**Kick-off: robotic target vehicle**

Police and army ranges want a target that moves like a person, because rail targets teach shooters where to aim. We will build a four-wheeled robotic vehicle that carries a human-shaped target over open ground under live fire. Ranges order one to six at a time; plan for 60 vehicles a year. They keep them for ten years, so wearing parts must be obtainable from the general trade.

- **Target:** 15 kg, held by four M10 screws on an 80 mm square. Standing, its centre of mass is 1,250 mm above the ground, its body starts at 850 and its top is at 1,800. When hit it goes down within 1.5 s, and it stands again within 4 s. The falling gear must bear 120 N m about its axis.
- **Driving:** 8 m/s on level grass, slopes of 10 degrees, turns on the spot. It stands on 20 degrees with the power off. Drive power is 6 kW at 48 V. One charge gives 10 km of short dashes with waits between.
- **Seeing:** it finds its way by its own sight and sends the operator a picture.
- **Stopping:** within 12 m from top speed on level ground, by a button on the vehicle or by radio, to IEC 60204-1.
- **Fire:** drives, batteries and electronics survive level hits by lead-core 5.56 and 7.62 ball from 100 m and more. Damage to the body's sides is put right on the range with hand tools.
- **Transport:** at most 1,050 mm wide, 1,150 mm long and 240 kg without the target. Ground clearance is 100 mm.
- **Recovery:** a forward tow of 2,700 N. Two people can push a dead vehicle.
- **Weather:** rain, mud and dust all year.

We machine, weld, form sheet, coat and assemble in house. Regular suppliers cover castings, forgings, mouldings, extrusions, heat treatment, circuit boards and drive components.

**Design reasoning**

**What the ground and the target ask**

I size the drive for 283 kg: 268 kg of vehicle, as the pieces add up, and 15 kg of target. That weighs 2,776 N. On 10 degrees of grass, with a rolling resistance of 0.1, the pull is 482 + 278 = 760 N. On 458 mm tyres that is 760 × 0.229 / 2 = 87 N m a side. Standing on 20 degrees asks 949 × 0.229 / 2 = 109 N m a side.

The target hinges 750 mm above the ground. Its centre lies 500 mm above the hinge and 95 mm ahead, so lifting it asks at most 15 × 9.81 × 0.509 = 75 N m.

**Turning without steered wheels**

Steered wheels lose on width. A 458 × 176 mm tyre turned 25 degrees sweeps 353 mm across. At the 1,050 mm limit that leaves a hull of about 340 mm, and one gearmotor with its shaft is already 334 mm long. They wouldn't turn the vehicle on the spot either. So the wheels are fixed, the vehicle skids round, and the hull can be 548 mm wide. Foam-filled ATV tyres keep their shape when shot.

**One motor for each side**

On rough ground one wheel may carry its side's whole torque, so four motors would each need nearly full size. Two across one axle line would take 668 mm, against 526 mm between the walls. I use one 3 kW motor a side, the left at the rear and the right at the front, with chain to both wheels.

An 8:1 planetary reducer and 14:28 sprockets give 16:1. At 92 % efficiency, 6.7 N m becomes 99 N m rated, and 15 N m becomes 221 N m peak. At 6,000 rpm the wheels turn at 375 rpm, which is 9.0 m/s. Turning on the spot is estimated at 90 N m a side on grass and 190 on concrete, still to be tested.

**Chains and axles at peak torque**

If the far wheel takes everything, the chain between the axles pulls 221 / 0.0482 = 4.6 kN, about a fifth of the breaking load of 10B-1 chain. The drive chain pulls 3.1 kN. They act 43 and 73 mm inboard of the inner bearing, at worst 66 degrees apart. Together they bend the 30 mm axle with up to 353 N m, or 133 MPa, so it is tempered 42CrMo4.

The same pulls put up to 12 kN on that 6206 bearing, slightly more than its static rating of about 11 kN. This lasts only moments, but it stays open: before release, either a stronger bearing such as a 6306 goes into a wider housing, or the peak torque comes down.

Both bearings and the seal sit in one turned aluminium housing, bolted in from outside. The idle housing slides 16 mm to tension the long chain, and the motor plate slides 8 mm for the short one.

**A light tub inside plates that can be changed**

A hull welded from armour would save the 25 kg tub, but a dented wall could not be changed with hand tools. I choose a watertight tub of 4 and 5 mm aluminium 5052, with 6 mm wear steel of 450 HB bolted round it. Plates of 9.5 mm on walls and post would add 3.5 × 7.85 × 0.9 m² = 25 kg to a vehicle that is already heavy. The lid is 5 mm, since level rounds only graze it.

The tow eye is welded to the front plate, 24 mm from an M8 stud. Allowing 3 kN on that stud gives 3,000 / 36.6 = 82 MPa, and a doubler of aluminium 5083 leads the pull into the tub's walls.

**Dropping the target from a narrow post**

The worm gearmotor is 282 mm long and can't go inside a post of 128 mm clear width. Outside, it would be shot. It hangs under the lid, and a link inside the post joins its crank to an equal arm on the tilting head.

It gives 2.6 × 60 × 0.55 = 86 N m against the target's 75; the head's own weight takes part of the difference. A clutch slips at 120 N m. The arm's lever is 60 mm at both ends of travel, so the link then carries 2.0 kN: 21 MPa across its bushes. Rubber buffers end the travel, and a spring brake holds the head.

Post and head are welded from flat plates. Bent at the 24 mm inside radius that this steel wants, the head would keep a flat of only 80 mm, and the target's sockets reach 100 mm across.

**Stopping, with and without power**

At 140 N m a side the vehicle slows at 280 / 0.229 / 283 = 4.3 m/s², or 0.44 g. With the target up, its centre of mass is an estimated 397 mm high and 267 mm behind the front axle, so it tips at 0.67 g. The controllers therefore keep to 140 N m when speeding up and braking.

A two-channel relay makes a category 1 stop: the motors brake first, and power goes after 2.5 s. Spring brakes of 8 N m on the motors then hold the vehicle. A locking handle releases them for pushing and keeps the drive disabled while it is out.

**Power, sight, heat and cables**

Two 48 V, 30 Ah packs hold 2.9 kWh. Rolling 10 km takes 278 N × 10 km = 0.8 kWh, which leaves room for dashes and turns. A stereo camera looks through two windows in a steel hood, and a computer and mesh radio use its picture.

One fan draws air in under a cowl at the rear, and a second blows at the front motor. This is meant for dashes, not 6 kW without a pause; how hot the motors get in them has to be tested.

Cables run round the packs and under the gearmotors, so both lift out. The phase leads are clamped to the sliding motor plate. The lid's leads end at one connector, with a harness long enough to raise the lid 400 mm.

**Making and assembling 60 a year**

Sixty a year pays for no press tools. Plate and sheet are laser cut and bent, round pieces are turned, and only the rubber cap and link boot need simple moulds. Motors, chains, bearings, wheels and most electronics are bought; the control board is our own design.

The tub is welded and coated first. Then come the chin and front plates, axles, long chains, fans and electronics, gearmotors, side and rear armour, wheels, controllers, packs and the lid. Packs, controllers and chain guards come out with the wheels and armour on. The loaded lid weighs about 54 kg and needs a hoist, so it has four sockets for eye bolts.

**Check against the brief**

- Width and length: met, 954 and 1,022 mm over the tyres.
- Mass: missed, about 268 kg against 240. Armour and lid alone are 78 kg. Even a hull welded from armour would leave 268 − 25 = 243 kg; will the buyer take 268?
- Clearance: met, 118 mm at the rubber drain valves.
- Speed: met by calculation, 8 m/s, where the control board caps the 9.0 that the motors could reach; level grass then takes 278 × 8 = 2.2 kW of the 6. Power and voltage: met, 2 × 3 kW at 48 V.
- Slopes: met, 99 N m rated against 87, and the brakes hold 8 × 16 = 128, without the gears' friction, against 109.
- Turning, and 10 km a charge: to be tested.
- Target: met for its screws, mass and heights. Falling takes 1.0 s at full speed and rising 1.6 s, plus ramps; to be tested.
- Falling gear at 120 N m: met by calculation. The highest stress I find is in the crank pin's 8 mm neck: 2,000 × 8 / 50 = 320 MPa, which its 12.9 steel, yielding at about 1,100, bears once. Preload, notch and fatigue over ten years of drops have still to be worked out.
- Stop: 8² / (2 × 4.3) = 7.4 m with the motors; to be tested on grass. If the motors fail, the spring brakes alone would need an estimated 13 m from 9.0 m/s once closed, which misses 12 m; down 5 degrees they would need 17 m, which nearly uses up their heat capacity. So the control board caps the speed at the brief's 8 m/s: 13 × (8/9)² = 10.3 m on the level, which leaves 0.2 s to notice the failure and close the brakes, to be tested. Down 5 degrees it is 17 × (8/9)² = 13.4 m.
- Stop button, radio stop and IEC 60204-1: provided for; to be tested.
- Fire: missed at the camera windows and the antennas, and otherwise to be tested. The front plate is cut only for its two screws, since an open hole of 11 mm would let a 7.62 round through. No firing test backs this plate, 1 mm seams remain, and the camera windows and antennas are unprotected. The outer axle bearings lie outside the plates, behind tyre, rim and 7 mm of aluminium; if that fails the firing test, they need a hard steel ring. Will the buyer accept changing a camera or antenna after a hit?
- Repair: missed in part. A side plate lifts off past the wheels once the lid is up, or tilts out from under the skirt once its wheels are off. The axle plates behind the tyres need the housing and its sprockets off, and so the lid lifted by a hoist. The front plate needs the lid lifted too. A tripod with a hand hoist, which isn't in the model yet, is to go with each order, so that the range can lift it. Will the buyer count that as hand tools?
- Towing: to be tested. The front plate sees about 130 MPa, and the doubler 89 MPa where welding softens it. The tub's 5052 would yield there at perhaps 65, so the doubler is cut from aluminium 5083, which welding leaves with a yield of about 125. That bears 3 × 125 / 89 = 4.2 kN on the stud, since the plate may pry on it with more than the 3 kN allowed. Pushing: provided for; to be tested.
- Sight and picture: provided for; to be tested. Weather: to be tested.
- Trade parts: met for the 10B-1 chains, 6206 bearings, seals and 18x7-8 tyres, all standard sizes. Ten years' supply of packs, gearmotors and their brakes isn't shown, and has to be agreed with the makers.

The buyer's three answers hold up the release. If they are no, it has to be worked out where 268 − 240 = 28 kg can come off, how the camera windows and antennas can be shielded, and how the front and axle plates can be changed with the lid on. The model that follows has none of these.

design.py (build123d, millimetres) builds the pieces and their assembly, and ends with product, the parts list, where each made piece names the folder of its shop programs. Its other words: bodies: what moves as one, the first standing still; joins: how the copies of a body hold; joints: a tree, each at 0 in the pose drawn; stops: copies that meet at the end of a range; loops: pins that close a linkage; couples: gears, screws, belts and cables; rolls: how it runs on the floor; cables: drawn only; order: each copy with the way it comes from, and how far; show: about six seconds of the product at work; along: threaded on before the wire is fixed; bends: pressed aside as the other moves; yearly: how many are made in a year; spec: the ratings, loads, sizes and flows of such a product; drives: what moves each axis; tools: tool points with their payload. Part 1 of 5:

FILE: design.py
"""An armoured, skid-steered carrier for a live-fire target. It faces -y; +x is its left side."""
import copy
import math

from build123d import *


# ---------------------------------------------------------------- armour and lid
ARMOUR, HARD_BEND, PLATE_FIT = 6, 24, 0.15  # the plate, its inside radius where it is bent, and the play round one that is welded into another
HULL_W, HULL_L, ARMOUR_LOW = 548, 768, 203
ARMOUR_TOP = 510  # behind the skirt
LID_W, LID_L, LID_TOP, SKIRT = 586, 804, 548, 45
LID_T = 5  # rounds only graze the lid
LID_UNDER = LID_TOP - LID_T
LIP_H, LIP_REACH, LIP_RAMP = 7, 221, 9  # the front skirt stands proud on each side of the hood
CORNER_BOLT, MID_BOLT = (244, 350), (139, 33)
LID_BOLTS = [(s * x, y) for x, y in (CORNER_BOLT, (CORNER_BOLT[0], -CORNER_BOLT[1]), MID_BOLT) for s in (1, -1)]
CHAIN_PORT, CHAIN_PORT_Z, COVER, COVER_GASKET, COVER_GASKET_T = (70, 56), 270, (110, 124), (88, 72), 9  # between the tyres, beside the long chain's upper run
COVER_SCREWS = [(0, CHAIN_PORT_Z + s * (COVER[1] / 2 - 12)) for s in (1, -1)]
SIDE_SCREWS = [(s * y, z) for y, z in ((335, 486), (335, 463), (45, 190)) for s in (1, -1)]  # the lowest pair, between the tyres
FRONT_SCREWS = [(82, 435), (-82, 435)]
FRONT_STUDS, FRONT_STUD_L, DOUBLER_T, DOUBLER_H = [(238, 256), (-238, 256)], 25, 8, 54
EYE_X, EYE_T, EYE_H, EYE_REACH, EYE_GAP, EYE_THROAT, EYE_EDGE = -262, 12, 83, 44, 36, 26, 3
CHIN_L, CHIN_SCREWS = 88, [(x, 42) for x in (-210, 0, 210)]  # up the tub's slopes, under the front and rear plates
GASKET_T, GASKET_GAP = 10, 6.5  # free and squeezed
SEAL_WASHER_T = 2  # under each bolt and screw that passes the lid
LID_FEET, LID_FOOT_D, LID_FOOT_T, LID_FOOT_L = (220, 686), 16, 2, 180
LIFT_POINTS, LIFT_D, LIFT_SPIGOT, LIFT_L, LIFT_THREAD = (450, 560), 22, 16, 32, 19  # for four M10 eye bolts to DIN 580

# ---------------------------------------------------------------- tub
TUB_W, TUB_L, TUB_LOW, TUB_TOP = HULL_W - 2 * ARMOUR, HULL_L - 2 * ARMOUR, 130, LID_UNDER - GASKET_GAP
FLOOR_T, WALL_T, TUB_BEND, SLOPE_RUN, SLOPE_RISE = 4, 5, 6, 40, 96
FLOOR_Z, WALL_TOP = TUB_LOW + FLOOR_T, TUB_TOP - WALL_T
WALL_X, END_Y = TUB_W / 2 - WALL_T, TUB_L / 2 - FLOOR_T  # inner faces
RIM_W, EAR_R, EAR_ROOT = 20, 22, 110
BOSS_D, BOSS_SPIGOT, BOSS_L, LID_THREAD = 36, 28, 23, 20
INNER_X, LEDGE_Z, LEDGE_X, LEDGE_Y = 157, 300, 117, (-200, 150)  # inner wall: inboard face and its bent ledge
TOWER_Y, TOWER_TOP, TOWER_SLOT, GUSSET_Z = 158, 472, 96, (300, 440)
SPROCKET_WINDOW, RIB_TOP, LIMBERS, LIMBER_D = 152, 170, (-240, 180), 16
DRAINS, DRAIN_HOLE = [(120, -300), (-120, 300)], 12
OUTLET_PAIRS, OUTLET_PITCH, OUTLET_W = (-65, 165), 88, 80  # the cooling air leaves behind the front skirt, clear of the hood's screws
OUTLETS = [x + s * OUTLET_PITCH / 2 for x in OUTLET_PAIRS for s in (1, -1)]
OUTLET_LIP, SCREEN = (200, 19, 3), (184, 27, 1)  # before and behind each pair
GUARD_T, GUARD_L, GUARD_SCREW_X = 3, 248, 133
GUARD_ENDS = (LEDGE_Y[1], LEDGE_Y[1] - GUARD_L - 2)
PRESS_STUD, M6_DEEP = 5, 13  # the walls' flush-head studs, and the thread in a blind M6 hole
CLINCH_HOLE = {4: 5.4, 6: 8.7, 8: 10.5, 10: 14}
CLEAR = {3: 3.4, 4: 4.5, 5: 5.5, 6: 6.6, 8: 9, 10: 11, 12: 12.5, 20: 22}  # clearance holes
SINK = {3: 6.72, 4: 8.96, 5: 11.2, 6: 13.44}  # countersinks for ISO 10642

# ---------------------------------------------------------------- wheels
TYRE_D, TYRE_W, TRACK, TREAD_PITCHES, LUG_H = 458, 176, 778, 8, 16
RIM_LIP, RIM_SEAT, RIM_OVER, RIM_BETWEEN, RIM_BARREL = 235, 203, 134, 120, 178  # 8 x 5 ATV rim
DISC_AT, DISC_T, STUD_PCD, PILOT_D, STUD_PITCH = 11, 3, 110, 64, 1.25  # 4/110 wheel face with M10 x 1.25 studs
FLANK_RIB = (142, 80, 2)  # the ring on each sidewall: radius, place across, and its own radius
AXLE_Z = TYRE_D / 2
TREAD_PHASE = {"left front": 20, "left rear": 22, "right front": 5, "right rear": 12}  # a centre bar's height above the front, degrees
CENTRE_LUGS = [  # outlines, across and along the tread
    [(-38, -21), (-30, -27), (2, -11), (2, 13), (-36, -6)],
    [(5, -10), (36, 4), (41, 18), (30, 27), (5, 14)],
    [(-41, 25), (-31, 18), (-5, 35), (-5, 54), (-16, 56), (-39, 40)]]
SHOULDER_LUGS = [
    [(43, -27), (52, -35), (72, -24), (92, -8), (92, 4), (66, -3), (46, -15)],
    [(46, 52), (50, 39), (70, 24), (78, 32), (70, 51), (53, 62)],
    [(45, 105), (69, 81), (92, 50), (92, 60), (73, 100), (53, 114)]]

# ---------------------------------------------------------------- wheel drives
PITCH, ROLLER, TOOTH_T, SPROCKET_L = 15.875, 10.16, 9.1, 30  # ISO 606 10B-1
CHAIN_INNER, CHAIN_OVER, CHAIN_PIN, CHAIN_PLATE, CHAIN_H = 9.65, 19.6, 5.08, 1.6, 14.73
PINION_N, DRIVE_N, TIE_N, DRIVE_LINKS, TIE_LINKS, REDUCTION = 14, 28, 19, 42, 90, 8
WHEELBASE = (TIE_LINKS - TIE_N) * PITCH / 2
AXLE_Y = WHEELBASE / 2
AXLE_D, AXLE_COLLAR, AXLE_THREAD, AXLE_TIP = 30, 36, 20, 435
# The axle ends in a 1:10 taper to ISO/R 775. 200 N m on the nut draws the hub on with 70 MPa, and it then carries 480 N m without its key.
TAPER, TAPER_FROM, HUB_FROM = 0.1, 352, 354
AXLE_FIT, BEARING_GRIP, SEAT_END, RELIEF_D, RELIEF_W = 0.02, 0.01, 402, 17.7, 4  # h6 under the sprockets, k5 under the bearings
END_THREAD, END_WASHER_D, END_WASHER_T = 24, 36, 4  # M10 in the ends of axle and reducer shaft
KEY_W, KEY_H, KEY_SHAFT, KEY_HUB = 8, 7, 4, 3.3  # DIN 6885 8 x 7
SPROCKET_KEY, HUB_KEY, CRANK_KEY = 28, 40, 18
BEARING_OD, BEARING_W, RING_D, BEARINGS_AT = 62, 16, 40.4, (-10, 56)  # 6206-2RS in N7 seats, measured from the wall's outside
BORE_CLIP_GROOVE, BORE_CLIP_SLOT, BORE_CLIP_T = 65, 2.15, 2  # DIN 472 62 x 2
HOUSING_D, HOUSING_SPIGOT, HOUSING_L, HOUSING_NOSE, HOUSING_LIP = 76, 17, 84, 58, 32
FLANGE_D, FLANGE_T, HOUSING_BOLTS, DOUBLER_REACH, DOUBLER_TOP = 148, 12, (60, 100), 200, 298
SEAL_OD, SEAL_W, SEAL_FLOOR = 47, 7, 80  # DIN 3760 AS 30 x 47 x 7
FLANGE_TO = ARMOUR + FLANGE_T  # the flange clamps an axle plate on the wall
WALL_BORE, PLATE_BORE, AXLE_OPENING, PLATE_SEAM = HOUSING_D + 0.4, HOUSING_D + 1, FLANGE_D + 4, 1
# A chain is tensioned by sliding its idle axle or its motor. With a new chain each stands SLACKEN from the end of its slots, so that 32 mm
# of the long chain (2.2 %, two pitches) and 16 mm of the short one (2.4 %) can be taken up.
AXLE_SLIDE, MOTOR_SLIDE, SLACKEN = 18, 10, 2
SEAT_Y = AXLE_Y + AXLE_SLIDE / 2 - SLACKEN
JACK_BLOCK, JACK_Y, JACK_OUT, JACK_L = (20, 20, 16), -186, 8, 50
HUB_D, HUB_T, HUB_BOSS, PILOT_L, STUD_KNURL, STUD_L = 136, 10, 52, 5, 11, 30
HUB_FACE = TRACK / 2 + DISC_AT
HUB_L = HUB_FACE + PILOT_L - HUB_FROM
SPACER_D, SPACER_PLAY = 38, 0.25
RING_X = TUB_W / 2 + BEARINGS_AT[0]  # from the inner bearing inward lie a spacer, the tie sprocket, and the drive sprocket or a second spacer
TIE_X = RING_X - SPROCKET_L - TOOTH_T / 2  # the chains' planes
DRIVE_X = TIE_X - SPROCKET_L
STACK_X = RING_X - 3 * SPROCKET_L
AXLE_FROM = STACK_X + 1
MOTOR_Y, MOTOR_PLATE, MOTOR_PLATE_T, MOTOR_BOLTS = 250, (170, 160), 12, (140, 116)
MOTOR_EAR, MOTOR_JACK_AT, MOTOR_JACK_L, MOTOR_REST, REST_DROP = 20, 96, 45, (34, 18), 22
CLEAT, CLEAT_SCREWS, PHASE_D, PHASE_PITCH = (80, 16, 12), (-30, 30), 8, 15  # on the motor plate's top edge
REDUCER_D, REDUCER_L, REDUCER_PILOT, REDUCER_PCD, REDUCER_SHAFT, SHAFT_L, SHAFT_COLLAR = 115, 90, 80, 100, 25, 52, 4
MOTOR_D, MOTOR_L, BRAKE_D, BRAKE_L, ENCODER_D, ENCODER_L, ROTOR_SHAFT, LEVER_L = 150, 125, 103, 45, 58, 22, 19, 88
REDUCER_X = INNER_X - MOTOR_PLATE_T
PINION_SPACER_L = STACK_X - REDUCER_X - SHAFT_COLLAR


def pitch_radius(teeth):
    return PITCH / 2 / math.sin(math.pi / teeth)


def chain_centres(n1, n2, links):
    """The distance between two sprockets that a chain of so many links spans."""
    centres = PITCH * (links - (n1 + n2) / 2) / 2
    for _ in range(20):
        slant = math.asin((pitch_radius(n1) - pitch_radius(n2)) / centres)
        centres = PITCH * (links - n1 * (0.5 + slant / math.pi) - n2 * (0.5 - slant / math.pi)) / 2 / math.cos(slant)
    return centres


DRIVE_C = chain_centres(DRIVE_N, PINION_N, DRIVE_LINKS)
DRIVE_SLANT = math.degrees(math.acos((MOTOR_Y - AXLE_Y) / DRIVE_C))
MOTOR_Z = AXLE_Z + DRIVE_C * math.sin(math.radians(DRIVE_SLANT))
MOTOR_SEAT_Z = MOTOR_Z + MOTOR_SLIDE / 2 - SLACKEN
IDLE_KEY, DRIVEN_KEY = 90, 90 - 180 / TIE_N  # where the axles' keys point

# ---------------------------------------------------------------- camera hood
HOOD_X, HOOD_W, HOOD_H, HOOD_T, HOOD_R = -65, 300, 90, 6, 9
HOOD_BACK, HOOD_DEEP, HOOD_RAKE, HOOD_EDGE = -339, 123, 17, 2.5  # the depth is at half height
HOOD_GASKET_T, HOOD_SEAM = 3, 2  # free, and squeezed in the seam between shell and back
HOOD_Z, FACE_Y = LID_TOP + HOOD_H / 2, -447
LENS_SPAN, OPENING_LOW, OPENING_HIGH, OPENING_H, OPENING_DROP = 166, 68, 46, 45, 6
WINDOW, WINDOW_T, MASK_T, MASK_HOLE = (80, 62), 5, 2, 36
HOOD_SCREWS = [(HOOD_X + x, y) for x in (-122, 122) for y in (-388, -350)]  # on each side of the gasket
HOOD_LUG, HOOD_LUG_SCREWS = 20, [(x, z) for x in (-134, 134) for z in (-24, 24)]
HOOD_LINER, HOOD_LINER_AT = (92, 70), 54
CAMERA, LENS_D, LENS_L = (230, 40, 30), 26, 10
BRACKET_T, BRACKET_W, BRACKET_DEEP, BRACKET_CROWN, BRACKET_L, BRACKET_MOUNTS, CAMERA_SCREWS = 2, 64, 28, 90, 160, (132, 42), 50
CAMERA_HOLE = (HOOD_X + 100, -349)

# ---------------------------------------------------------------- post and target drop
POST, POST_T, POST_Y, POST_TOP = 140, 6, -150, 761
# Post and head are boxes of flat hard plate. An outside weld fills each open corner and rounds it; its bead is left out
CORNER_LAP = 2  # of a plate on the edge of the next, which backs the weld
POST_REAR, POST_INSIDE = POST_Y + POST / 2, POST - 2 * POST_T
CAP_T, CAP_W, CAP_LOW, CAP_TOP, CAP_EDGE = 3, 144, 762, 812, 8
MAST_D, MAST_Y, MAST_TOP, MAST_THREAD = 10, -103, 1200, 18
PIVOT_Y, PIVOT_Z, PIVOT_D, PIVOT_BOSS, ARM, DROP = -55, 750, 20, 20, 60, 90  # the arm reaches ARM forward and ARM down
CRANK_Z = 460
LINK_Y, LINK_L, LINK_T, LINK_W, LINK_PIN, LINK_BUSH = PIVOT_Y - ARM, PIVOT_Z - CRANK_Z, 8, 26, 12, 14
CHEEK_X, CHEEK_T, LUG_X, LUG_T, PIVOT_BUSH = 5, 10, 17, 15, 23
PIN_FIT, PIN_HEAD, PIN_HEAD_T, CLIP_GROOVE, CLIP_SLOT, CLIP_T, PIN_END = 0.03, 26, 3, 19, 1.3, 1.2, 3  # DIN 471 20 x 1.2
PIN_GRIP = 2 * (LUG_X + LUG_T) + 1.2
HEAD_T, HEAD_LOW, CAP_STRETCH = ARMOUR, 765, 2
HINGE_W, HINGE_DEEP, HINGE_LOW, HINGE_TOP, HINGE_CORNER = 92, 60, 710, 766, 9  # the shroud round the hinge
LUG_LOW, LUG_SCREWS = HINGE_LOW + ARMOUR, (-15, 5)
HINGE_SCREWS = [(s * (LUG_X + LUG_T / 2), PIVOT_Y + y) for y in LUG_SCREWS for s in (1, -1)]
# The target stands 1800 high on a foot with four M10. Its body begins 850 above the ground, so that it falls clear of the antennas.
TARGET_BOLTS, TARGET_KG, TARGET_CENTRE = (80, 80), 15, 1250
HEAD_UNDER = CAP_TOP - CAP_T - HEAD_T
SOCKET_D, SOCKET_L, SOCKET_THREAD, SOCKET_BORE = 20, 30, 15, 10.1
NOTCH_W, NOTCH_R, NOTCH_LOW, NOTCH_HIGH, POST_DRAIN, POST_DRAIN_D = 34, 6, 724, 794, (-34, 562), 12
BUFFER_D, BUFFER_H, BUFFER_STUD, STOP_T, STOP_W, STOP_L, REST_Y = 40, 25, 10, 6, 38, 36, -190
BUFFER_SQUEEZE = 3.5  # as the target falls, the crank's tail meets its buffer 4 degrees early and lies on it; the link's slots leave 6 degrees more
TAIL_L, TAIL_FLANK, TAIL_ARM = 72, 17, 55  # its length, its flank's offset from the shaft, and where the buffer bears
FOOT_T, FOOT_BOLTS, SLOT_W, SLOT_Y, CRANK_SLOT_W = 10, (100, 90), 14, (-157, -94), 44
LEAD_D, LEAD_HOLE, LEAD_HOLE_D, SLEEVE_L = 5, (0, -190), 16, 23  # a USB-C plug passes the lead holes
TARGET_SOCKET, LEAD_CLIP, CLIP_REACH, CLIP_BAND = (36, POST_Y), (-100, 740), 12, (12, 2)  # in the head's top, and the P-clip on its cheek
BOOT_T, BOOT_RISE, BOOT_GRIP, BOOT_FLANGE, BOOT_FLANGE_T, BOOT_RECESS = 1.5, 25, 0.4, (52, 54, 28.5), 2, 1.6
BOOT_STEPS = [(34, 46, 21.5), (28, 37, 20), (22, 28, 18.5), (16, 19, 17)]  # width, and reach ahead of the link and behind it
HANGER_X, HANGER_T, HANGER_LOW, HANGER_Y = -28, 6, 393, (-210, 38)
HANGER_TOP = LID_UNDER - HANGER_T
CRANK_T, CRANK_ARM_T, CRANK_STEP, CRANK_HUB, CRANK_EYE = 20, 15, 26, 50, 26
WORM_SHAFT, WORM_COLLAR, WORM_PILOT, WORM_PCD, WORM_OFFSET = 25, 32, 70, 85, 50  # size 050 worm gearbox
WORM_BOX, DROP_MOTOR_D, DROP_MOTOR_L, DROP_BRAKE_L = (120, 144, 85), 76, 130, 32
SENSOR, SENSOR_SCREWS, SENSOR_AT = (28, 14, 5.5), 18, 50

# ---------------------------------------------------------------- fittings on the lid
WHIPS, WHIP_H = [(81, -311), (82, -78)], 228
RODS, ROD_LEAN, ROD_D, ROD_L, ROD_TIP, BALL_Z = [(95, -158), (88, -54)], [(11, -3), (-24, -6)], 10, 188, 18, 5
PUCKS, PUCK_D, PUCK_H = [(175, -213), (175, -110)], 58, 13
CLIP_SCREWS = [(78, -283), (78, -183)]
STUD_D, STUD_DEEP = 12, 16  # the antennas' bulkhead studs

# ---------------------------------------------------------------- electrics
BATTERY, BATTERY_Y, POLES, POLE_Y, POLE_H = (226, 170, 222), 85, (45, 85), 55, 16
TRAY_T, TRAY_H, LINER, LINER_GAP, GRIP_POCKET, GRIP_BAR = 3, 40, (60, 26, 3), 2.7, (120, 80, 34), (22, 10)
TRAY_INSIDE = (BATTERY[0] + 2 * LINER_GAP, 2 * BATTERY_Y + BATTERY[1] + 2 * LINER_GAP)
BATTERY_Z = FLOOR_Z + TRAY_T
BATTERY_TOP = BATTERY_Z + BATTERY[2]
STRAP_T, STRAP_W, STRAP_L, PAD_X, PAD_T, PAD_GAP = 2, 30, 292, 92, 5, 3.5
GUARD_HOLES = (LEDGE_Y[1] - BATTERY_Y, 88, LEDGE_Y[1] + BATTERY_Y)  # from a chain guard's end; the straps' screws pass two of them
GUARD_SCREWS = [end - y for end in GUARD_ENDS for y in GUARD_HOLES if end - y > LEDGE_Y[0]]
CONTROLLER, CONTROLLER_BASE, CONTROLLER_AT, CONTROLLER_STUDS = (170, 110, 45), 12, (68, 395), (150, 90)
BOX, BOX_T, BOX_AT, BOX_MOUNTS, BOX_FLANGE, BOX_SCREWS = (280, 170, 80), 2, (-180, 400), (246, 136), 18, (298, 110)
MOUNT_D, MOUNT_H, MOUNT_TAPPED, PANEL_T, SPACER_H = 20, 25, 8, 3, 15
GROMMETS, GROMMET_Z, GROMMET_HOLE = (-105, -63, -21, 21, 63, 105), 54, 25
BOARD, BOARD_T, BOARD_AT, STANDOFF_H = (140, 86), 1.6, (-52, -20), 8
BOARD_HOLES = [(x, s * y) for x, y in ((-65, 38), (0, 23), (65, 38)) for s in (1, -1)]
STANDOFFS = [(BOARD_AT[0] + x, BOARD_AT[1] + y) for x, y in BOARD_HOLES]
BOX_UNITS = {  # size, place on the box's back, and number of terminals
    "Vision computer": ((90, 80, 22), (78, -20), 4), "Mesh radio": ((86, 46, 13), (66, 50), 3), "Ethernet switch": ((44, 42, 16), (-4, 52), 3),
    "Satellite receiver": ((42, 42, 12), (-51, 52), 4), "Hit interface": ((32, 42, 12), (-92, 52), 2)}
PANEL_UNITS = {  # the same on the power panel
    "Main fuse": ((90, 30, 24), (55, 58), 2), "Contactor": ((70, 44, 50), (95, 8), 2), "Plus busbar": ((90, 22, 18), (-60, 62), 4),
    "Minus busbar": ((140, 22, 18), (-50, 22), 6), "Converter 24": ((80, 66, 32), (-70, -42), 4), "Converter 12": ((44, 56, 22), (-2, -50), 4),
    "Drop driver": ((56, 26, 22), (22, -5), 4), "Safety relay": ((76, 44, 36), (70, -50), 5)}
CHOPPER, CHOPPER_AT, CHOPPER_BASE, CHOPPER_STUDS = (220, 60, 40), (0, 275), (92, 4), (180, 76)
WALL_UNITS = {"Brake chopper": (CHOPPER, CHOPPER_AT, 2)}  # and on the rear wall, under the intake
UNITS = {**BOX_UNITS, **PANEL_UNITS, **WALL_UNITS}
STUDDED, FINNED = ("Main fuse", "Contactor", "Plus busbar", "Minus busbar", "Brake chopper"), ("Vision computer", "Converter 24", "Converter 12")
BOARD_PLUGS = {  # where the control board's sockets stand; only the two fans' plugs fit each other's
    "supply": (-51, 35), "safety relay": (-34, 35), "left brake": (-17, 35), "right brake": (-3, 35), "intake fan": (11, 35), "motor fan": (25, 35), "CAN": (45, 35),
    "satellite": (-47, -35), "hits": (-27, -35), "raised": (-7, -35), "dropped": (11, -35), "computer": (45, -35)}
UNIT_INSET = 8  # of each unit's two screws from its ends
LID_PLUG, LID_PLUG_OFFSET = (43, 118, 30), 9.5  # the connectors at the two ends of the lid's harness
BOX_PLUG, BOX_PLUG_AT, BOX_PLUG_SCREWS, BOX_PLUG_WINDOW = (113, 43, 36), (-45, 20), 100, (28, 80)
FAN, FAN_T, FAN_BORE, FAN_SCREWS, FAN_Z, FILTER, FILTER_T, FILTER_SEAT, VENT = 120, 38, 116, 105, 400, 124, 10, 3, 128
STAND_T, STAND_L, STAND_CROWN, STAND_H, STAND_W = 2, 176, 140, 120, 124  # under the front motor
BAFFLE_W, BAFFLE_H, BAFFLE_DEEP, COWL_STUDS, COWL_STUD_L, SPLASH_LIP = 172, 184, 64, 156, 80, 16
WELL_X, WELL_W, WELL_DEEP, WELL_LOW, WELL_TOP, PLATE_DRAIN = 176, 132, 100, 382, 500, 8  # round the stop button
STOP_Y, STOP_RISE, STOP_SUNK, STOP_LEAD_DROP = 442, 39, 10, 24
STOP_Z = WELL_TOP - STOP_SUNK - STOP_RISE
STOP_LEAD = (WELL_X, STOP_Z - STOP_LEAD_DROP)
STOP_BRACKET_T, STOP_BRACKET_L, STOP_BRACKET_W, STOP_CROWN, STOP_SCREWS = 3, 112, 40, 70, (-48, 48)
RELEASE_BODY, RELEASE_SWITCH = (34, 24, 30), 14
SWITCH_X, SWITCH_Z, SWITCH_WINDOW = -210, 397, (66, 160)
RELEASE_Z, ISOLATOR_Z, CHARGE_Z, SWITCH_HOLE = 456, 398, 342, 22.3
SHROUD_W, SHROUD_H, SHROUD_DEEP, SHROUD_STUDS, SHROUD_STUD_L = 104, 208, 46, 184, 60
REAR_SCREWS = [(s * x, z) for x, z in ((240, 255), (98, 490)) for s in (1, -1)]

UP = (Align.CENTER, Align.CENTER, Align.MIN)
DOWN = (Align.CENTER, Align.CENTER, Align.MAX)


# ================================================================ shapes that several pieces share
def grid(size, at=(0, 0)):
    """The four corners of a rectangle about a point."""
    return [(at[0] + s * size[0] / 2, at[1] + t * size[1] / 2) for s in (1, -1) for t in (1, -1)]


def circle_of(pcd, count=4, first=45):
    return [(pcd / 2 * math.cos(math.radians(first + k * 360 / count)), pcd / 2 * math.sin(math.radians(first + k * 360 / count))) for k in range(count)]


def holes(points, d):
    """Round holes, as a sketch to be added or cut."""
    with BuildSketch() as cut:
        with Locations(*points):
            Circle(d / 2)
    return cut.sketch


def outline(points):
    """A polygon; a corner given as (x, y, radius) is rounded."""
    with BuildSketch() as shape:
        Polygon(*[p[:2] for p in points], align=None)
        for p in points:
            if len(p) == 3:
                fillet(shape.vertices().sort_by_distance((p[0], p[1], 0))[0], p[2])
    return shape.sketch


def bent_section(line, thick, radius):
    """The section of a bent sheet that lies to the left of the line, with that inside radius at each bend."""
    points = [Vector(p) for p in line]
    ways = [(b - a).normalized() for a, b in zip(points, points[1:])]
    near, far = [], []
    for k, p in enumerate(points):
        a, b = ways[max(k - 1, 0)], ways[min(k, len(ways) - 1)]
        q = p + Vector(-a.Y - b.Y, a.X + b.X) * (thick / (1 + a.dot(b)))
        turn = a.cross(b).Z
        radii = ((), ()) if abs(turn) < 1e-6 else ((radius + thick,), (radius,)) if turn > 0 else ((radius,), (radius + thick,))
        near.append((p.X, p.Y, *radii[0]))
        far.append((q.X, q.Y, *radii[1]))
    return outline(near + far[::-1])


def hat(length, crown, deep, width, thick):
    """A strip bent like a hat: its feet lie on z = 0, and the crown's outside is at z = deep."""
    half = [(crown / 2 - thick, deep - thick), (crown / 2 - thick, 0), (length / 2, 0)]
    with BuildPart() as strip:
        with BuildSketch(Plane.XZ):
            add(bent_section([(-x, z) for x, z in half[::-1]] + half, thick, thick))
        extrude(amount=width / 2, both=True)
    return strip.part


def channel(width, deep, length):
    """Hard plate bent to a U: its back lies on z = 0, and its legs end at z = deep."""
    with BuildPart() as bent:
        with BuildSketch(Plane.XZ):
            add(bent_section([(-width / 2, deep), (-width / 2, 0), (width / 2, 0), (width / 2, deep)], ARMOUR, HARD_BEND))
        extrude(amount=length / 2, both=True)
    return bent.part


def channel_end(width, deep, inset):
    """The outline of a plate that closes such a U, so far inside its outer face. Its open side lies on y = 0."""
    half, corner = width / 2 - inset, HARD_BEND + ARMOUR - inset
    return outline([(-half, 0), (half, 0), (half, deep - inset, corner), (-half, deep - inset, corner)])


def pan(size, thick, radius, corner, flange=0):
    """A sheet with four sides bent up and its corners notched; the two ends may have a flange bent outward."""
    length, width, high = size
    end = [(length / 2, 0), (length / 2, high - thick), (length / 2 + flange, high - thick)] if flange else [(length / 2, 0), (length / 2, high)]
    side = [(width / 2, 0), (width / 2, high)]
    with BuildPart() as sheet:
        for plane, half, across in ((Plane.XZ, end, width), (Plane.YZ, side, length)):
            with BuildSketch(plane):
                add(bent_section([(-u, z) for u, z in half[::-1]] + half, thick, radius))
            extrude(amount=across / 2 - corner, both=True)
    return sheet.part


def turned(profile):
    """A body of revolution about z from (radius, z) corners."""
    with BuildPart() as body:
        with BuildSketch(Plane.XZ):
            add(outline(profile))
        revolve(axis=Axis.Z)
    return body.part


def blind_m10(mouth, deep, way=1):
    """The corners of a blind tapped hole, from its drill's point to its mouth; way points into the metal along z."""
    return [(0, mouth + way * (deep + 8.5)), (4.25, mouth + way * (deep + 6)), (4.25, mouth + way * deep), (5, mouth + way * deep), (5, mouth)]


def blind_m6():
    """The room of a blind tapped hole under z = 0."""
    return turned([(0, 0), (3, 0), (3, -M6_DEEP), (2.5, -M6_DEEP), (2.5, -M6_DEEP - 4), (0, -M6_DEEP - 5.5)])


def unit_screws(units):
    return [(x + s * (size[0] / 2 - UNIT_INSET), y) for size, (x, y), _ in units.values() for s in (1, -1)]


def keyed_bore(d):
    """A hub's bore with its keyway towards +x."""
    with BuildSketch() as bore:
        Circle(d / 2)
        Rectangle(d / 2 + KEY_HUB, KEY_W, align=(Align.MIN, Align.CENTER))
    return bore.sketch


def keyway(d, middle, length):
    """The room of a keyway in a shaft along z, on its +x side."""
    with BuildPart() as room:
        with BuildSketch(Plane((d / 2 - KEY_SHAFT, 0, middle), (0, 0, 1), (1, 0, 0))):
            SlotOverall(length, KEY_W)
        extrude(amount=KEY_H)
    return room.part


# ================================================================ tub
def tub_line(top, inset=0.0):
    """The tub's side view, from the front wall's top round the floor to the rear wall's top."""
    y, lean = TUB_L / 2 - inset, math.atan2(SLOPE_RUN, SLOPE_RISE)
    half = [(TUB_L / 2 - SLOPE_RUN - inset * math.tan(math.pi / 4 - lean / 2), TUB_LOW + inset), (y, TUB_LOW + SLOPE_RISE + inset * math.tan(lean / 2)), (y, top)]
    return [(-u, v) for u, v in half[::-1]] + half


SLOPES = [Plane((0, s * (TUB_L / 2 - SLOPE_RUN), TUB_LOW), (-s, 0, 0), (0, s * SLOPE_RISE, -SLOPE_RUN)) for s in (-1, 1)]  # y runs up the slope, and z outward


def make_floor_pan():
    with BuildPart() as floor:
        with BuildSketch(Plane.YZ):
            add(bent_section(tub_line(WALL_TOP), FLOOR_T, TUB_BEND))
        extrude(amount=WALL_X, both=True)
        with BuildSketch():
            add(holes(DRAINS, DRAIN_HOLE))
        extrude(amount=FLOOR_Z, mode=Mode.SUBTRACT)
        with BuildSketch(*SLOPES):
            add(holes(CHIN_SCREWS, CLINCH_HOLE[8]))
        extrude(amount=-FLOOR_T, mode=Mode.SUBTRACT)
        with BuildSketch(Plane.XZ):  # front wall
            add(holes(FRONT_SCREWS, CLINCH_HOLE[8]))
            add(holes(FRONT_STUDS, CLEAR[8] + 1))
            with Locations(*[(x, WALL_TOP) for x in OUTLETS]):
                RectangleRounded(OUTLET_W, 2 * (WALL_TOP - ARMOUR_TOP), 5)
        extrude(amount=TUB_L, mode=Mode.SUBTRACT)
        with BuildSketch(Plane.XZ):  # rear wall
            add(holes(REAR_SCREWS, CLINCH_HOLE[8]))
            add(holes([(0, FAN_Z)], FAN_BORE))
            add(holes(grid((FAN_SCREWS, FAN_SCREWS), (0, FAN_Z)), CLEAR[4]))
            add(holes([(SWITCH_X, z) for z in (RELEASE_Z, ISOLATOR_Z, CHARGE_Z)], SWITCH_HOLE))
            add(holes([STOP_LEAD], LEAD_HOLE_D))
            add(holes(grid(CHOPPER_STUDS, CHOPPER_AT), PRESS_STUD))
        extrude(amount=-TUB_L, mode=Mode.SUBTRACT)
    return floor.part


AXLES = [(AXLE_Y, AXLE_Z), (-AXLE_Y, AXLE_Z)]  # the driven one and the idle one
SEAT_BOLTS = [p for y in (SEAT_Y, -SEAT_Y) for p in grid(HOUSING_BOLTS, (y, AXLE_Z))]
TOWER_BOLTS = grid(MOTOR_BOLTS, (MOTOR_Y, MOTOR_SEAT_Z))
WALL_NUTS, WALL_STUDS, WALL_SINKS = SIDE_SCREWS + COVER_SCREWS, grid(CONTROLLER_STUDS, CONTROLLER_AT), grid(BOX_MOUNTS, BOX_AT)


def make_side_wall():
    line = tub_line(WALL_TOP)
    with BuildPart() as wall:
        with BuildSketch():
            add(outline([line[0], *[(*p, TUB_BEND + FLOOR_T) for p in line[1:-1]], line[-1]]))
            add(holes(AXLES[:1], WALL_BORE), mode=Mode.SUBTRACT)
            with Locations((-SEAT_Y, AXLE_Z)):
                SlotCenterToCenter(AXLE_SLIDE, WALL_BORE, mode=Mode.SUBTRACT)
            add(holes(SEAT_BOLTS, CLEAR[10]), mode=Mode.SUBTRACT)
            add(holes(WALL_NUTS, CLINCH_HOLE[8]), mode=Mode.SUBTRACT)
            add(holes(WALL_STUDS, PRESS_STUD), mode=Mode.SUBTRACT)
            with Locations((0, CHAIN_PORT_Z)):
                RectangleRounded(*CHAIN_PORT, 10, mode=Mode.SUBTRACT)
        extrude(amount=WALL_T)
        with Locations(*[(y, z, WALL_T) for y, z in WALL_SINKS]):
            CounterSinkHole(CLEAR[6] / 2, SINK[6] / 2, counter_sink_angle=90)
    return wall.part


def make_axle_doubler():  # about the middle of its four nuts
    """It stiffens the side wall behind an axle housing, and leads the wheel's loads into the floor and the end wall."""
    corners = [(y - SEAT_Y, z - AXLE_Z) for y, z in tub_line(DOUBLER_TOP, FLOOR_T + 0.2)[3:]]
    near = DOUBLER_REACH - SEAT_Y
    with BuildPart() as doubler:
        with BuildSketch():
            add(outline([(near, corners[0][1]), *[(*p, TUB_BEND + 1) for p in corners[:2]], corners[2], (near, corners[2][1], 30)]))
            SlotCenterToCenter(AXLE_SLIDE, WALL_BORE + 1, mode=Mode.SUBTRACT)
            add(holes(grid(HOUSING_BOLTS), CLINCH_HOLE[10]), mode=Mode.SUBTRACT)
        extrude(amount=DOUBLER_T)
    return doubler.part


def make_inner_wall():
    """Its tower carries the gearmotor, and the driven axle's sprockets go on through its window. Past the idle axle it is a low rib."""
    top, slot_low = LEDGE_Z - WALL_T - TUB_BEND, round(MOTOR_Z) - REDUCER_PCD / 2 - SLACKEN
    line = [(y - math.copysign(0.2, y), z) for y, z in tub_line(top, FLOOR_T)]
    left, right = MOTOR_Y - TOWER_SLOT / 2, MOTOR_Y + TOWER_SLOT / 2
    tower = [(line[-1][0], TOWER_TOP), (right, TOWER_TOP, 5), (right, slot_low, 15), (left, slot_low, 15), (left, TOWER_TOP, 5), (TOWER_Y, TOWER_TOP, 10), (TOWER_Y, top - WALL_T)]
    ledge = [(LEDGE_Y[1], top - WALL_T), (LEDGE_Y[1], top), (LEDGE_Y[0], top)]
    rib = [(LEDGE_Y[0], RIB_TOP, 20), (line[2][0] - (RIB_TOP - FLOOR_Z) * SLOPE_RUN / SLOPE_RISE, RIB_TOP)]
    with BuildPart() as wall:
        with BuildSketch():
            add(outline([*[(*p, TUB_BEND + 1) for p in line[2:-1]], *tower, *ledge, *rib]))
            add(holes(AXLES[:1], SPROCKET_WINDOW), mode=Mode.SUBTRACT)
            add(holes(TOWER_BOLTS, CLINCH_HOLE[10]), mode=Mode.SUBTRACT)
            add(holes([(y, FLOOR_Z) for y in LIMBERS], LIMBER_D), mode=Mode.SUBTRACT)  # water runs through to the drains
        extrude(amount=WALL_T)
        with BuildSketch(Plane.YZ.offset(LEDGE_Y[0])):  # the ledge that carries the chain guard and the battery straps
            add(bent_section([(LEDGE_Z, LEDGE_X - INNER_X), (LEDGE_Z, WALL_T), (top - 1, WALL_T)], WALL_T, TUB_BEND))
        extrude(amount=LEDGE_Y[1] - LEDGE_Y[0])
        with BuildSketch(Plane.XZ.offset(-LEDGE_Z)):
            add(holes([(y, GUARD_SCREW_X - INNER_X) for y in GUARD_SCREWS], CLINCH_HOLE[6]))
        extrude(amount=WALL_T, mode=Mode.SUBTRACT)
    return wall.part


BAY = (INNER_X + WALL_T, WALL_X - DOUBLER_T)  # between the inner wall and the axle doublers
DOUBLER_X = sum(BAY) / 2


def make_tower_gusset():
    """It braces the gearmotor's tower against the side wall."""
    with BuildPart() as gusset:
        with BuildSketch():
            RectangleRounded(WALL_X - BAY[0] - 0.2, GUSSET_Z[1] - GUSSET_Z[0], 3)
            Circle(20, mode=Mode.SUBTRACT)  # a way for cables
        extrude(amount=WALL_T)
    return gusset.part


def make_motor_rest():
    """The gearmotor's jack screw stands on it."""
    with BuildPart() as rest:
        with BuildSketch():
            Rectangle(*MOTOR_REST)
        extrude(amount=DOUBLER_T)
    return rest.part


def make_fan_stand():
    with BuildPart() as stand:
        add(hat(STAND_L, STAND_CROWN, STAND_H, STAND_W, STAND_T))
        Hole(FAN_BORE / 2)
        with Locations(*grid((FAN_SCREWS, FAN_SCREWS))):
            Hole(CLEAR[4] / 2)
    return stand.part


def make_stud_doubler():
    """It leads a front stud's pull from the tow eye into the tub's walls."""
    with BuildPart() as doubler:
        with BuildSketch():
            RectangleRounded(BAY[1] - BAY[0] - 0.3, DOUBLER_H, 3)
            add(holes([(FRONT_STUDS[0][0] - DOUBLER_X, 0)], CLEAR[8] + 1), mode=Mode.SUBTRACT)
        extrude(amount=DOUBLER_T)
    return doubler.part


def rim_band(ears):
    """The band round the tub's mouth, with a gusset in each corner and, for the rim, an ear to each middle bolt."""
    x, y = TUB_W / 2 - RIM_W, TUB_L / 2 - RIM_W
    gx, gy = CORNER_BOLT[0] - EAR_R, CORNER_BOLT[1] - EAR_R
    corner = [(x, gy, 5), (gx, gy, EAR_R - 2), (gx, y, 5)]
    ear = [(x, MID_BOLT[1] - EAR_ROOT / 2, 5), (MID_BOLT[0] - EAR_R, MID_BOLT[1] - EAR_R, EAR_R - 2),
           (MID_BOLT[0] - EAR_R, MID_BOLT[1] + EAR_R, EAR_R - 2), (x, MID_BOLT[1] + EAR_ROOT / 2, 5)] if ears else []
    half = [(u, -v, r) for u, v, r in corner[::-1]] + ear + corner
    with BuildSketch() as band:
        Rectangle(TUB_W, TUB_L)
        add(outline(half + [(-u, v, r) for u, v, r in half[::-1]]), mode=Mode.SUBTRACT)
    return band.sketch


def make_top_rim():
    with BuildPart() as rim:
        with BuildSketch():
            add(rim_band(True))
            add(holes(LID_BOLTS, BOSS_SPIGOT + 0.4), mode=Mode.SUBTRACT)
        extrude(amount=WALL_T)
    return rim.part


def make_lid_gasket():
    with BuildPart() as gasket:
        with BuildSketch():
            add(rim_band(False))
            add(holes(LID_BOLTS[:4], BOSS_SPIGOT + 2), mode=Mode.SUBTRACT)
        extrude(amount=GASKET_T)
    return gasket.part


BOSS_TOP = WALL_T + GASKET_GAP
BOSS_OUTSIDE = [(BOSS_SPIGOT / 2 - 0.5, BOSS_TOP), (BOSS_SPIGOT / 2, BOSS_TOP - 0.5), (BOSS_SPIGOT / 2, 0), (BOSS_D / 2, 0), (BOSS_D / 2, 1 - BOSS_L), (BOSS_D / 2 - 1, -BOSS_L)]


def make_lid_boss():
    """Its spigot stands through the rim and the gasket, and the lid seats on it."""
    with BuildPart() as boss:
        add(turned([(0, BOSS_TOP), *BOSS_OUTSIDE, (0, -BOSS_L)]))
        Hole(LID_THREAD / 2)  # tapped M20
    return boss.part


def make_battery_tray():
    with BuildPart() as tray:
        add(pan((TRAY_INSIDE[0] + 2 * TRAY_T, TRAY_INSIDE[1] + 2 * TRAY_T, TRAY_H), TRAY_T, TRAY_T + 1, 4 * TRAY_T))
    return tray.part


def make_tray_liner():
    """It takes up the play of pack and tray, and is squeezed so little that the pack lifts out by hand."""
    with BuildPart() as liner:
        Box(*LINER, align=UP)
    return liner.part


def make_battery_strap():
    with BuildPart() as strap:
        add(hat(STRAP_L, TRAY_INSIDE[0] + 2 * STRAP_T, BATTERY_TOP + PAD_GAP + STRAP_T - LEDGE_Z - GUARD_T, STRAP_W, STRAP_T))
        with Locations((GUARD_SCREW_X, 0), (-GUARD_SCREW_X, 0)):
            Hole(CLEAR[6] / 2)
    return strap.part


def make_battery_pad():
    """Stuck on a pack near its edge, where the strap squeezes it."""
    with BuildPart() as pad:
        with BuildSketch():
            RectangleRounded(STRAP_W, STRAP_W, 3)
        extrude(amount=PAD_T)
    return pad.part


def make_chain_guard():
    """Two lie end to end on each ledge. With the packs out they slide from under the electrics, one after the other."""
    with BuildPart() as guard:
        with BuildSketch():
            with Locations((LEDGE_X - GUARD_SCREW_X, 0)):
                RectangleRounded(WALL_X - 2 - LEDGE_X, GUARD_L, 5, align=(Align.MIN, Align.MAX))
            add(holes([(0, -y) for y in GUARD_HOLES], CLEAR[6]), mode=Mode.SUBTRACT)
        extrude(amount=GUARD_T)
    return guard.part


# ================================================================ armour and lid
def make_front_plate():
    with BuildPart() as plate:
        with BuildSketch():
            add(outline([(-HULL_W / 2, ARMOUR_LOW), (HULL_W / 2, ARMOUR_LOW), (HULL_W / 2, ARMOUR_TOP), (-HULL_W / 2, ARMOUR_TOP)]))
            add(holes(FRONT_SCREWS, CLEAR[8]), mode=Mode.SUBTRACT)
        extrude(amount=ARMOUR)
    return plate.part


def make_rear_plate():
    """Its openings lie behind the vent baffle, the switch guard and the stop button's well."""
    with BuildPart() as plate:
        with BuildSketch():
            add(outline([(-HULL_W / 2, ARMOUR_LOW), (HULL_W / 2, ARMOUR_LOW), (HULL_W / 2, ARMOUR_TOP), (-HULL_W / 2, ARMOUR_TOP)]))
            add(holes(REAR_SCREWS, CLEAR[8]), mode=Mode.SUBTRACT)
            add(holes([STOP_LEAD], LEAD_HOLE_D + 4), mode=Mode.SUBTRACT)
            with Locations((0, FAN_Z)):
                RectangleRounded(VENT, VENT, 6, mode=Mode.SUBTRACT)
            with Locations((SWITCH_X, SWITCH_Z)):
                RectangleRounded(*SWITCH_WINDOW, 6, mode=Mode.SUBTRACT)
        extrude(amount=ARMOUR)
    return plate.part


def make_chin_plate():
    """It covers a slope of the tub down to the floor, and turns low rounds into the ground. Its top lies behind the front or rear plate."""
    with BuildPart() as plate:
        with BuildSketch():
            Rectangle(TUB_W, CHIN_L, align=(Align.CENTER, Align.MIN))
            add(holes(CHIN_SCREWS, CLEAR[8]), mode=Mode.SUBTRACT)
        extrude(amount=ARMOUR)
    return plate.part


CORNER_Y, CORNER_Z = AXLE_Y - SLACKEN - AXLE_OPENING / 2, AXLE_Z + AXLE_OPENING / 2  # where the side plate and the axle plates meet

def make_side_plate():
    """Between the tyres it reaches down to the tub's floor. The axle plates fill its lower corners, so that it lifts off past the wheels."""
    half = [(CORNER_Y, TUB_LOW, 5), (CORNER_Y, CORNER_Z, AXLE_OPENING / 2), (TUB_L / 2, CORNER_Z), (TUB_L / 2, ARMOUR_TOP)]
    with BuildPart() as plate:
        with BuildSketch():
            add(outline(half + [(-p[0], *p[1:]) for p in half[::-1]]))
            add(holes(WALL_NUTS, CLEAR[8]), mode=Mode.SUBTRACT)
            with Locations((0, CHAIN_PORT_Z)):  # the chain cover's gasket lies in it
                RectangleRounded(COVER_GASKET[0] + 2, COVER_GASKET[1] + 2, 15, mode=Mode.SUBTRACT)
        extrude(amount=ARMOUR)
    return plate.part


def axle_plate_blank():
    """It is clamped between the side wall and an axle housing's flange."""
    foot, knee, top = tub_line(CORNER_Z - PLATE_SEAM)[3:]
    edge = CORNER_Y + PLATE_SEAM
    with BuildSketch() as blank:
        add(outline([(edge, TUB_LOW, 5), (*foot, TUB_BEND + FLOOR_T), knee, top, (edge, top[1], AXLE_OPENING / 2 - PLATE_SEAM)]))
        add(holes(SEAT_BOLTS[:4], CLEAR[10]), mode=Mode.SUBTRACT)
    return blank.sketch


def make_driven_axle_plate():
    with BuildPart() as plate:
        with BuildSketch():
            add(axle_plate_blank())
            add(holes(AXLES[:1], PLATE_BORE), mode=Mode.SUBTRACT)
        extrude(amount=ARMOUR)
    return plate.part


def make_idle_axle_plate():
    """The housing's spigot slides in its close slot, which the flange covers."""
    with BuildPart() as plate:
        with BuildSketch():
            add(axle_plate_blank())
            with Locations((SEAT_Y, AXLE_Z)):
                SlotCenterToCenter(AXLE_SLIDE, PLATE_BORE, mode=Mode.SUBTRACT)
        extrude(amount=ARMOUR)
    return plate.part


def make_chain_cover():
    """With it off, the middle of the long chain's span is seen, felt and oiled while the jack screw beside it is set."""
    with BuildPart() as cover:
        with BuildSketch():
            RectangleRounded(*COVER, 20)
            add(holes([(y, z - CHAIN_PORT_Z) for y, z in COVER_SCREWS], CLEAR[8]), mode=Mode.SUBTRACT)
        extrude(amount=ARMOUR)
    return cover.part


def make_cover_gasket():
    """The cover squeezes it on the tub's wall, to the side plate's thickness."""
    with BuildPart() as gasket:
        with BuildSketch():
            RectangleRounded(*COVER_GASKET, 14)
            RectangleRounded(*CHAIN_PORT, 10, mode=Mode.SUBTRACT)
        extrude(amount=COVER_GASKET_T)
    return gasket.part


def make_jack_block():
    """Its screw pushes the idle axle's housing outward."""
    with BuildPart() as block:
        Box(JACK_BLOCK[2], *JACK_BLOCK[:2], align=UP)
        Hole(4)  # tapped M8
    return block.part


def eye_section():
    return outline([(0, -EYE_H / 2), (EYE_REACH, -EYE_H / 2, 30), (EYE_REACH, EYE_H / 2, 30), (0, EYE_H / 2),
                    (0, EYE_GAP / 2), (EYE_THROAT, EYE_GAP / 2, 12), (EYE_THROAT, -EYE_GAP / 2, 12), (0, -EYE_GAP / 2)])


def tow_eye_blank():
    with BuildPart() as blank:
        extrude(eye_section(), EYE_T, (0, 0, 1))
    return blank.part


def make_tow_eye():
    with BuildPart() as eye:
        add(tow_eye_blank())
        fillet(eye.edges().filter_by(Plane.XY).filter_by_position(Axis.X, 1, EYE_REACH), EYE_EDGE)
    return eye.part


def link_slot(wide):
    with BuildSketch() as slot:
        with Locations((0, sum(SLOT_Y) / 2)):
            RectangleRounded(wide, SLOT_Y[1] - SLOT_Y[0], 3)
    return slot.sketch


def make_lid_plate():
    with BuildPart() as plate:
        with BuildSketch():
            Rectangle(LID_W - 2 * ARMOUR, LID_L - 2 * ARMOUR)
            add(holes(LID_BOLTS, CLEAR[LID_THREAD]), mode=Mode.SUBTRACT)
            add(holes(WHIPS + RODS + PUCKS, CLEAR[STUD_D]), mode=Mode.SUBTRACT)
            add(holes(CLIP_SCREWS, CLEAR[6]), mode=Mode.SUBTRACT)
            add(holes(grid(FOOT_BOLTS, (0, POST_Y)), CLEAR[10]), mode=Mode.SUBTRACT)
            add(holes([CAMERA_HOLE, LEAD_HOLE], LEAD_HOLE_D), mode=Mode.SUBTRACT)
            add(holes(grid(LIFT_POINTS), LIFT_SPIGOT + 0.4), mode=Mode.SUBTRACT)
            add(link_slot(SLOT_W), mode=Mode.SUBTRACT)
        extrude(amount=LID_T)
        with Locations(*[Pos(x, y) * Rot(180, 0, 0) for x, y in HOOD_SCREWS]):
            CounterSinkHole(CLEAR[6] / 2, SINK[6] / 2, counter_sink_angle=90)
    return plate.part


def make_lid_foot():
    """Lifted off, the lid stands on four of these with the drop gearmotor clear of the ground."""
    with BuildPart() as foot:
        Cylinder(LID_FOOT_D / 2, LID_FOOT_L, align=UP)
        Hole(LID_FOOT_D / 2 - LID_FOOT_T)
    return foot.part


LIFT_OUTSIDE = [(LIFT_SPIGOT / 2 - 0.5, 0), (LIFT_SPIGOT / 2, -0.5), (LIFT_SPIGOT / 2, -LID_T), (LIFT_D / 2, -LID_T), (LIFT_D / 2, -LIFT_L)]


def make_lifting_socket():
    """It lies flush in the lid and takes an eye bolt for the hoist; a set screw keeps it clean."""
    with BuildPart() as socket:
        add(turned([*blind_m10(0, LIFT_THREAD, -1), *LIFT_OUTSIDE, (0, -LIFT_L)]))
    return socket.part


def make_front_skirt():
    lip = [(LIP_REACH + LIP_RAMP, 0), (LIP_REACH, LIP_H), (HOOD_W / 2 + LIP_H, LIP_H), (HOOD_W / 2, 0)]
    left = [(HOOD_X + u, z) for u, z in lip]
    right = [(HOOD_X - u, z) for u, z in lip[:1:-1]] + [(LIP_RAMP * 2 - LID_W / 2, LIP_H), (LIP_RAMP - LID_W / 2, 0)]
    with BuildPart() as skirt:
        with BuildSketch():
            add(outline([(-LID_W / 2, -SKIRT), (LID_W / 2, -SKIRT), (LID_W / 2, 0), *left, *right, (-LID_W / 2, 0)]))
        extrude(amount=ARMOUR)
    return skirt.part


def make_rear_skirt():
    with BuildPart() as skirt:
        Box(LID_W, SKIRT, ARMOUR, align=(Align.CENTER, Align.MAX, Align.MIN))
    return skirt.part


def make_side_skirt():
    with BuildPart() as skirt:
        Box(LID_L - 2 * ARMOUR, SKIRT, ARMOUR, align=(Align.CENTER, Align.MAX, Align.MIN))
    return skirt.part


def make_outlet_lip():
    """It hangs under the lid before a pair of outlets. Splash that runs up behind the skirt is turned down again in front of it."""
    with BuildPart() as lip:
        Box(*OUTLET_LIP, align=(Align.CENTER, Align.MAX, Align.MIN))
    return lip.part


def make_vent_baffle():
    """With its roof it is a cowl over the intake, open only below. It comes off by two wing nuts, and the filter then lies free."""
    with BuildPart() as baffle:
        add(channel(BAFFLE_W, BAFFLE_DEEP, BAFFLE_H))
        with Locations((0, COWL_STUDS / 2), (0, -COWL_STUDS / 2)):
            Hole(CLEAR[8] / 2 + 0.5)
    return baffle.part


def make_baffle_roof():
    with BuildPart() as roof:
        extrude(channel_end(BAFFLE_W, BAFFLE_DEEP, ARMOUR / 2), ARMOUR, (0, 0, 1))  # it leaves half the baffle's edge free for the weld
    return roof.part


def make_splash_lip():
    """It stands on the rear plate in the cowl's mouth, and stops the splash that runs up towards the filter."""
    with BuildPart() as lip:
        Box(BAFFLE_W - 2 * ARMOUR - 2, SPLASH_LIP, ARMOUR, align=(Align.CENTER, Align.MIN, Align.MIN))
    return lip.part


def make_stop_well():
    """The stop button stands in it, just under its rim: a hand strikes it from above, and no round reaches it."""
    with BuildPart() as well:
        add(channel(WELL_W, WELL_DEEP, WELL_TOP - WELL_LOW))
    return well.part


WELL_SCREWS = [(x, STOP_Y - HULL_L / 2) for x in STOP_SCREWS]


def make_well_floor():
    with BuildPart() as floor:
        with BuildSketch():
            add(channel_end(WELL_W, WELL_DEEP, ARMOUR + PLATE_FIT))
            add(holes(WELL_SCREWS, 6), mode=Mode.SUBTRACT)  # tapped M6
            add(holes([(0, WELL_DEEP - ARMOUR - PLATE_DRAIN - 2)], PLATE_DRAIN), mode=Mode.SUBTRACT)
        extrude(amount=ARMOUR)
    return floor.part


def make_stop_bracket():
    with BuildPart() as bracket:
        add(hat(STOP_BRACKET_L, STOP_CROWN, STOP_Z - WELL_LOW - ARMOUR, STOP_BRACKET_W, STOP_BRACKET_T))
        Hole(SWITCH_HOLE / 2)
        with Locations(*[(x, 0) for x in STOP_SCREWS]):
            Hole(CLEAR[6] / 2)
    return bracket.part


def make_guard_end():
    """One closes each end of the switch guard against splash."""
    with BuildPart() as end:
        extrude(channel_end(SHROUD_W, SHROUD_DEEP, ARMOUR + PLATE_FIT), ARMOUR, (0, 0, 1))
    return end.part


def make_switch_guard():
    """It covers the brake release, the isolator and the charge socket, and comes off by two wing nuts."""
    with BuildPart() as guard:
        add(channel(SHROUD_W, SHROUD_DEEP, SHROUD_H))
        with Locations((0, SHROUD_STUDS / 2), (0, -SHROUD_STUDS / 2)):
            Hole(CLEAR[8] / 2 + 0.5)
    return guard.part


# ================================================================ camera hood: x across, y up, z forward from its back
HOOD_MOUTH = Plane(Pos(0, 0, HOOD_DEEP) * Rot(HOOD_RAKE, 0, 0))


def hood_section():
    with BuildSketch() as section:
        RectangleRounded(HOOD_W, HOOD_H, HOOD_R)
        RectangleRounded(HOOD_W - 2 * HOOD_T, HOOD_H - 2 * HOOD_T, HOOD_R - HOOD_T, mode=Mode.SUBTRACT)
    return section.sketch


def make_hood_shell():
    with BuildPart() as shell:
        extrude(hood_section(), 2 * HOOD_DEEP, (0, 0, 1))
        split(bisect_by=HOOD_MOUTH, keep=Keep.BOTTOM)
        fillet(shell.faces().sort_by(Axis.Z)[-1].outer_wire().edges(), HOOD_EDGE)
        with BuildSketch(Plane.XZ):  # tapped M6
            add(holes([(x - HOOD_X, HOOD_BACK - y) for x, y in HOOD_SCREWS], 6))
            add(holes([(CAMERA_HOLE[0] - HOOD_X, HOOD_BACK - CAMERA_HOLE[1])], LEAD_HOLE_D))
        extrude(amount=HOOD_H, mode=Mode.SUBTRACT)
    return shell.part


def make_hood_gasket():
    """It lies in the seam between the shell and its back, which seats on the lugs."""
    with BuildPart() as gasket:
        extrude(hood_section(), HOOD_GASKET_T, (0, 0, 1))
    return gasket.part


def make_face_plate():
    low, high = -OPENING_DROP - OPENING_H / 2, -OPENING_DROP + OPENING_H / 2
    with BuildPart() as face:
        with BuildSketch():
            RectangleRounded(HOOD_W - 2 * HOOD_T - 0.4, HOOD_H - 2 * HOOD_T - 0.4, HOOD_R - HOOD_T)
            with Locations((LENS_SPAN / 2, 0), (-LENS_SPAN / 2, 0)):
                add(outline([(-OPENING_LOW / 2, low, 3), (OPENING_LOW / 2, low, 3), (OPENING_HIGH / 2, high, 3), (-OPENING_HIGH / 2, high, 3)]), mode=Mode.SUBTRACT)
        extrude(amount=ARMOUR)
    return face.part
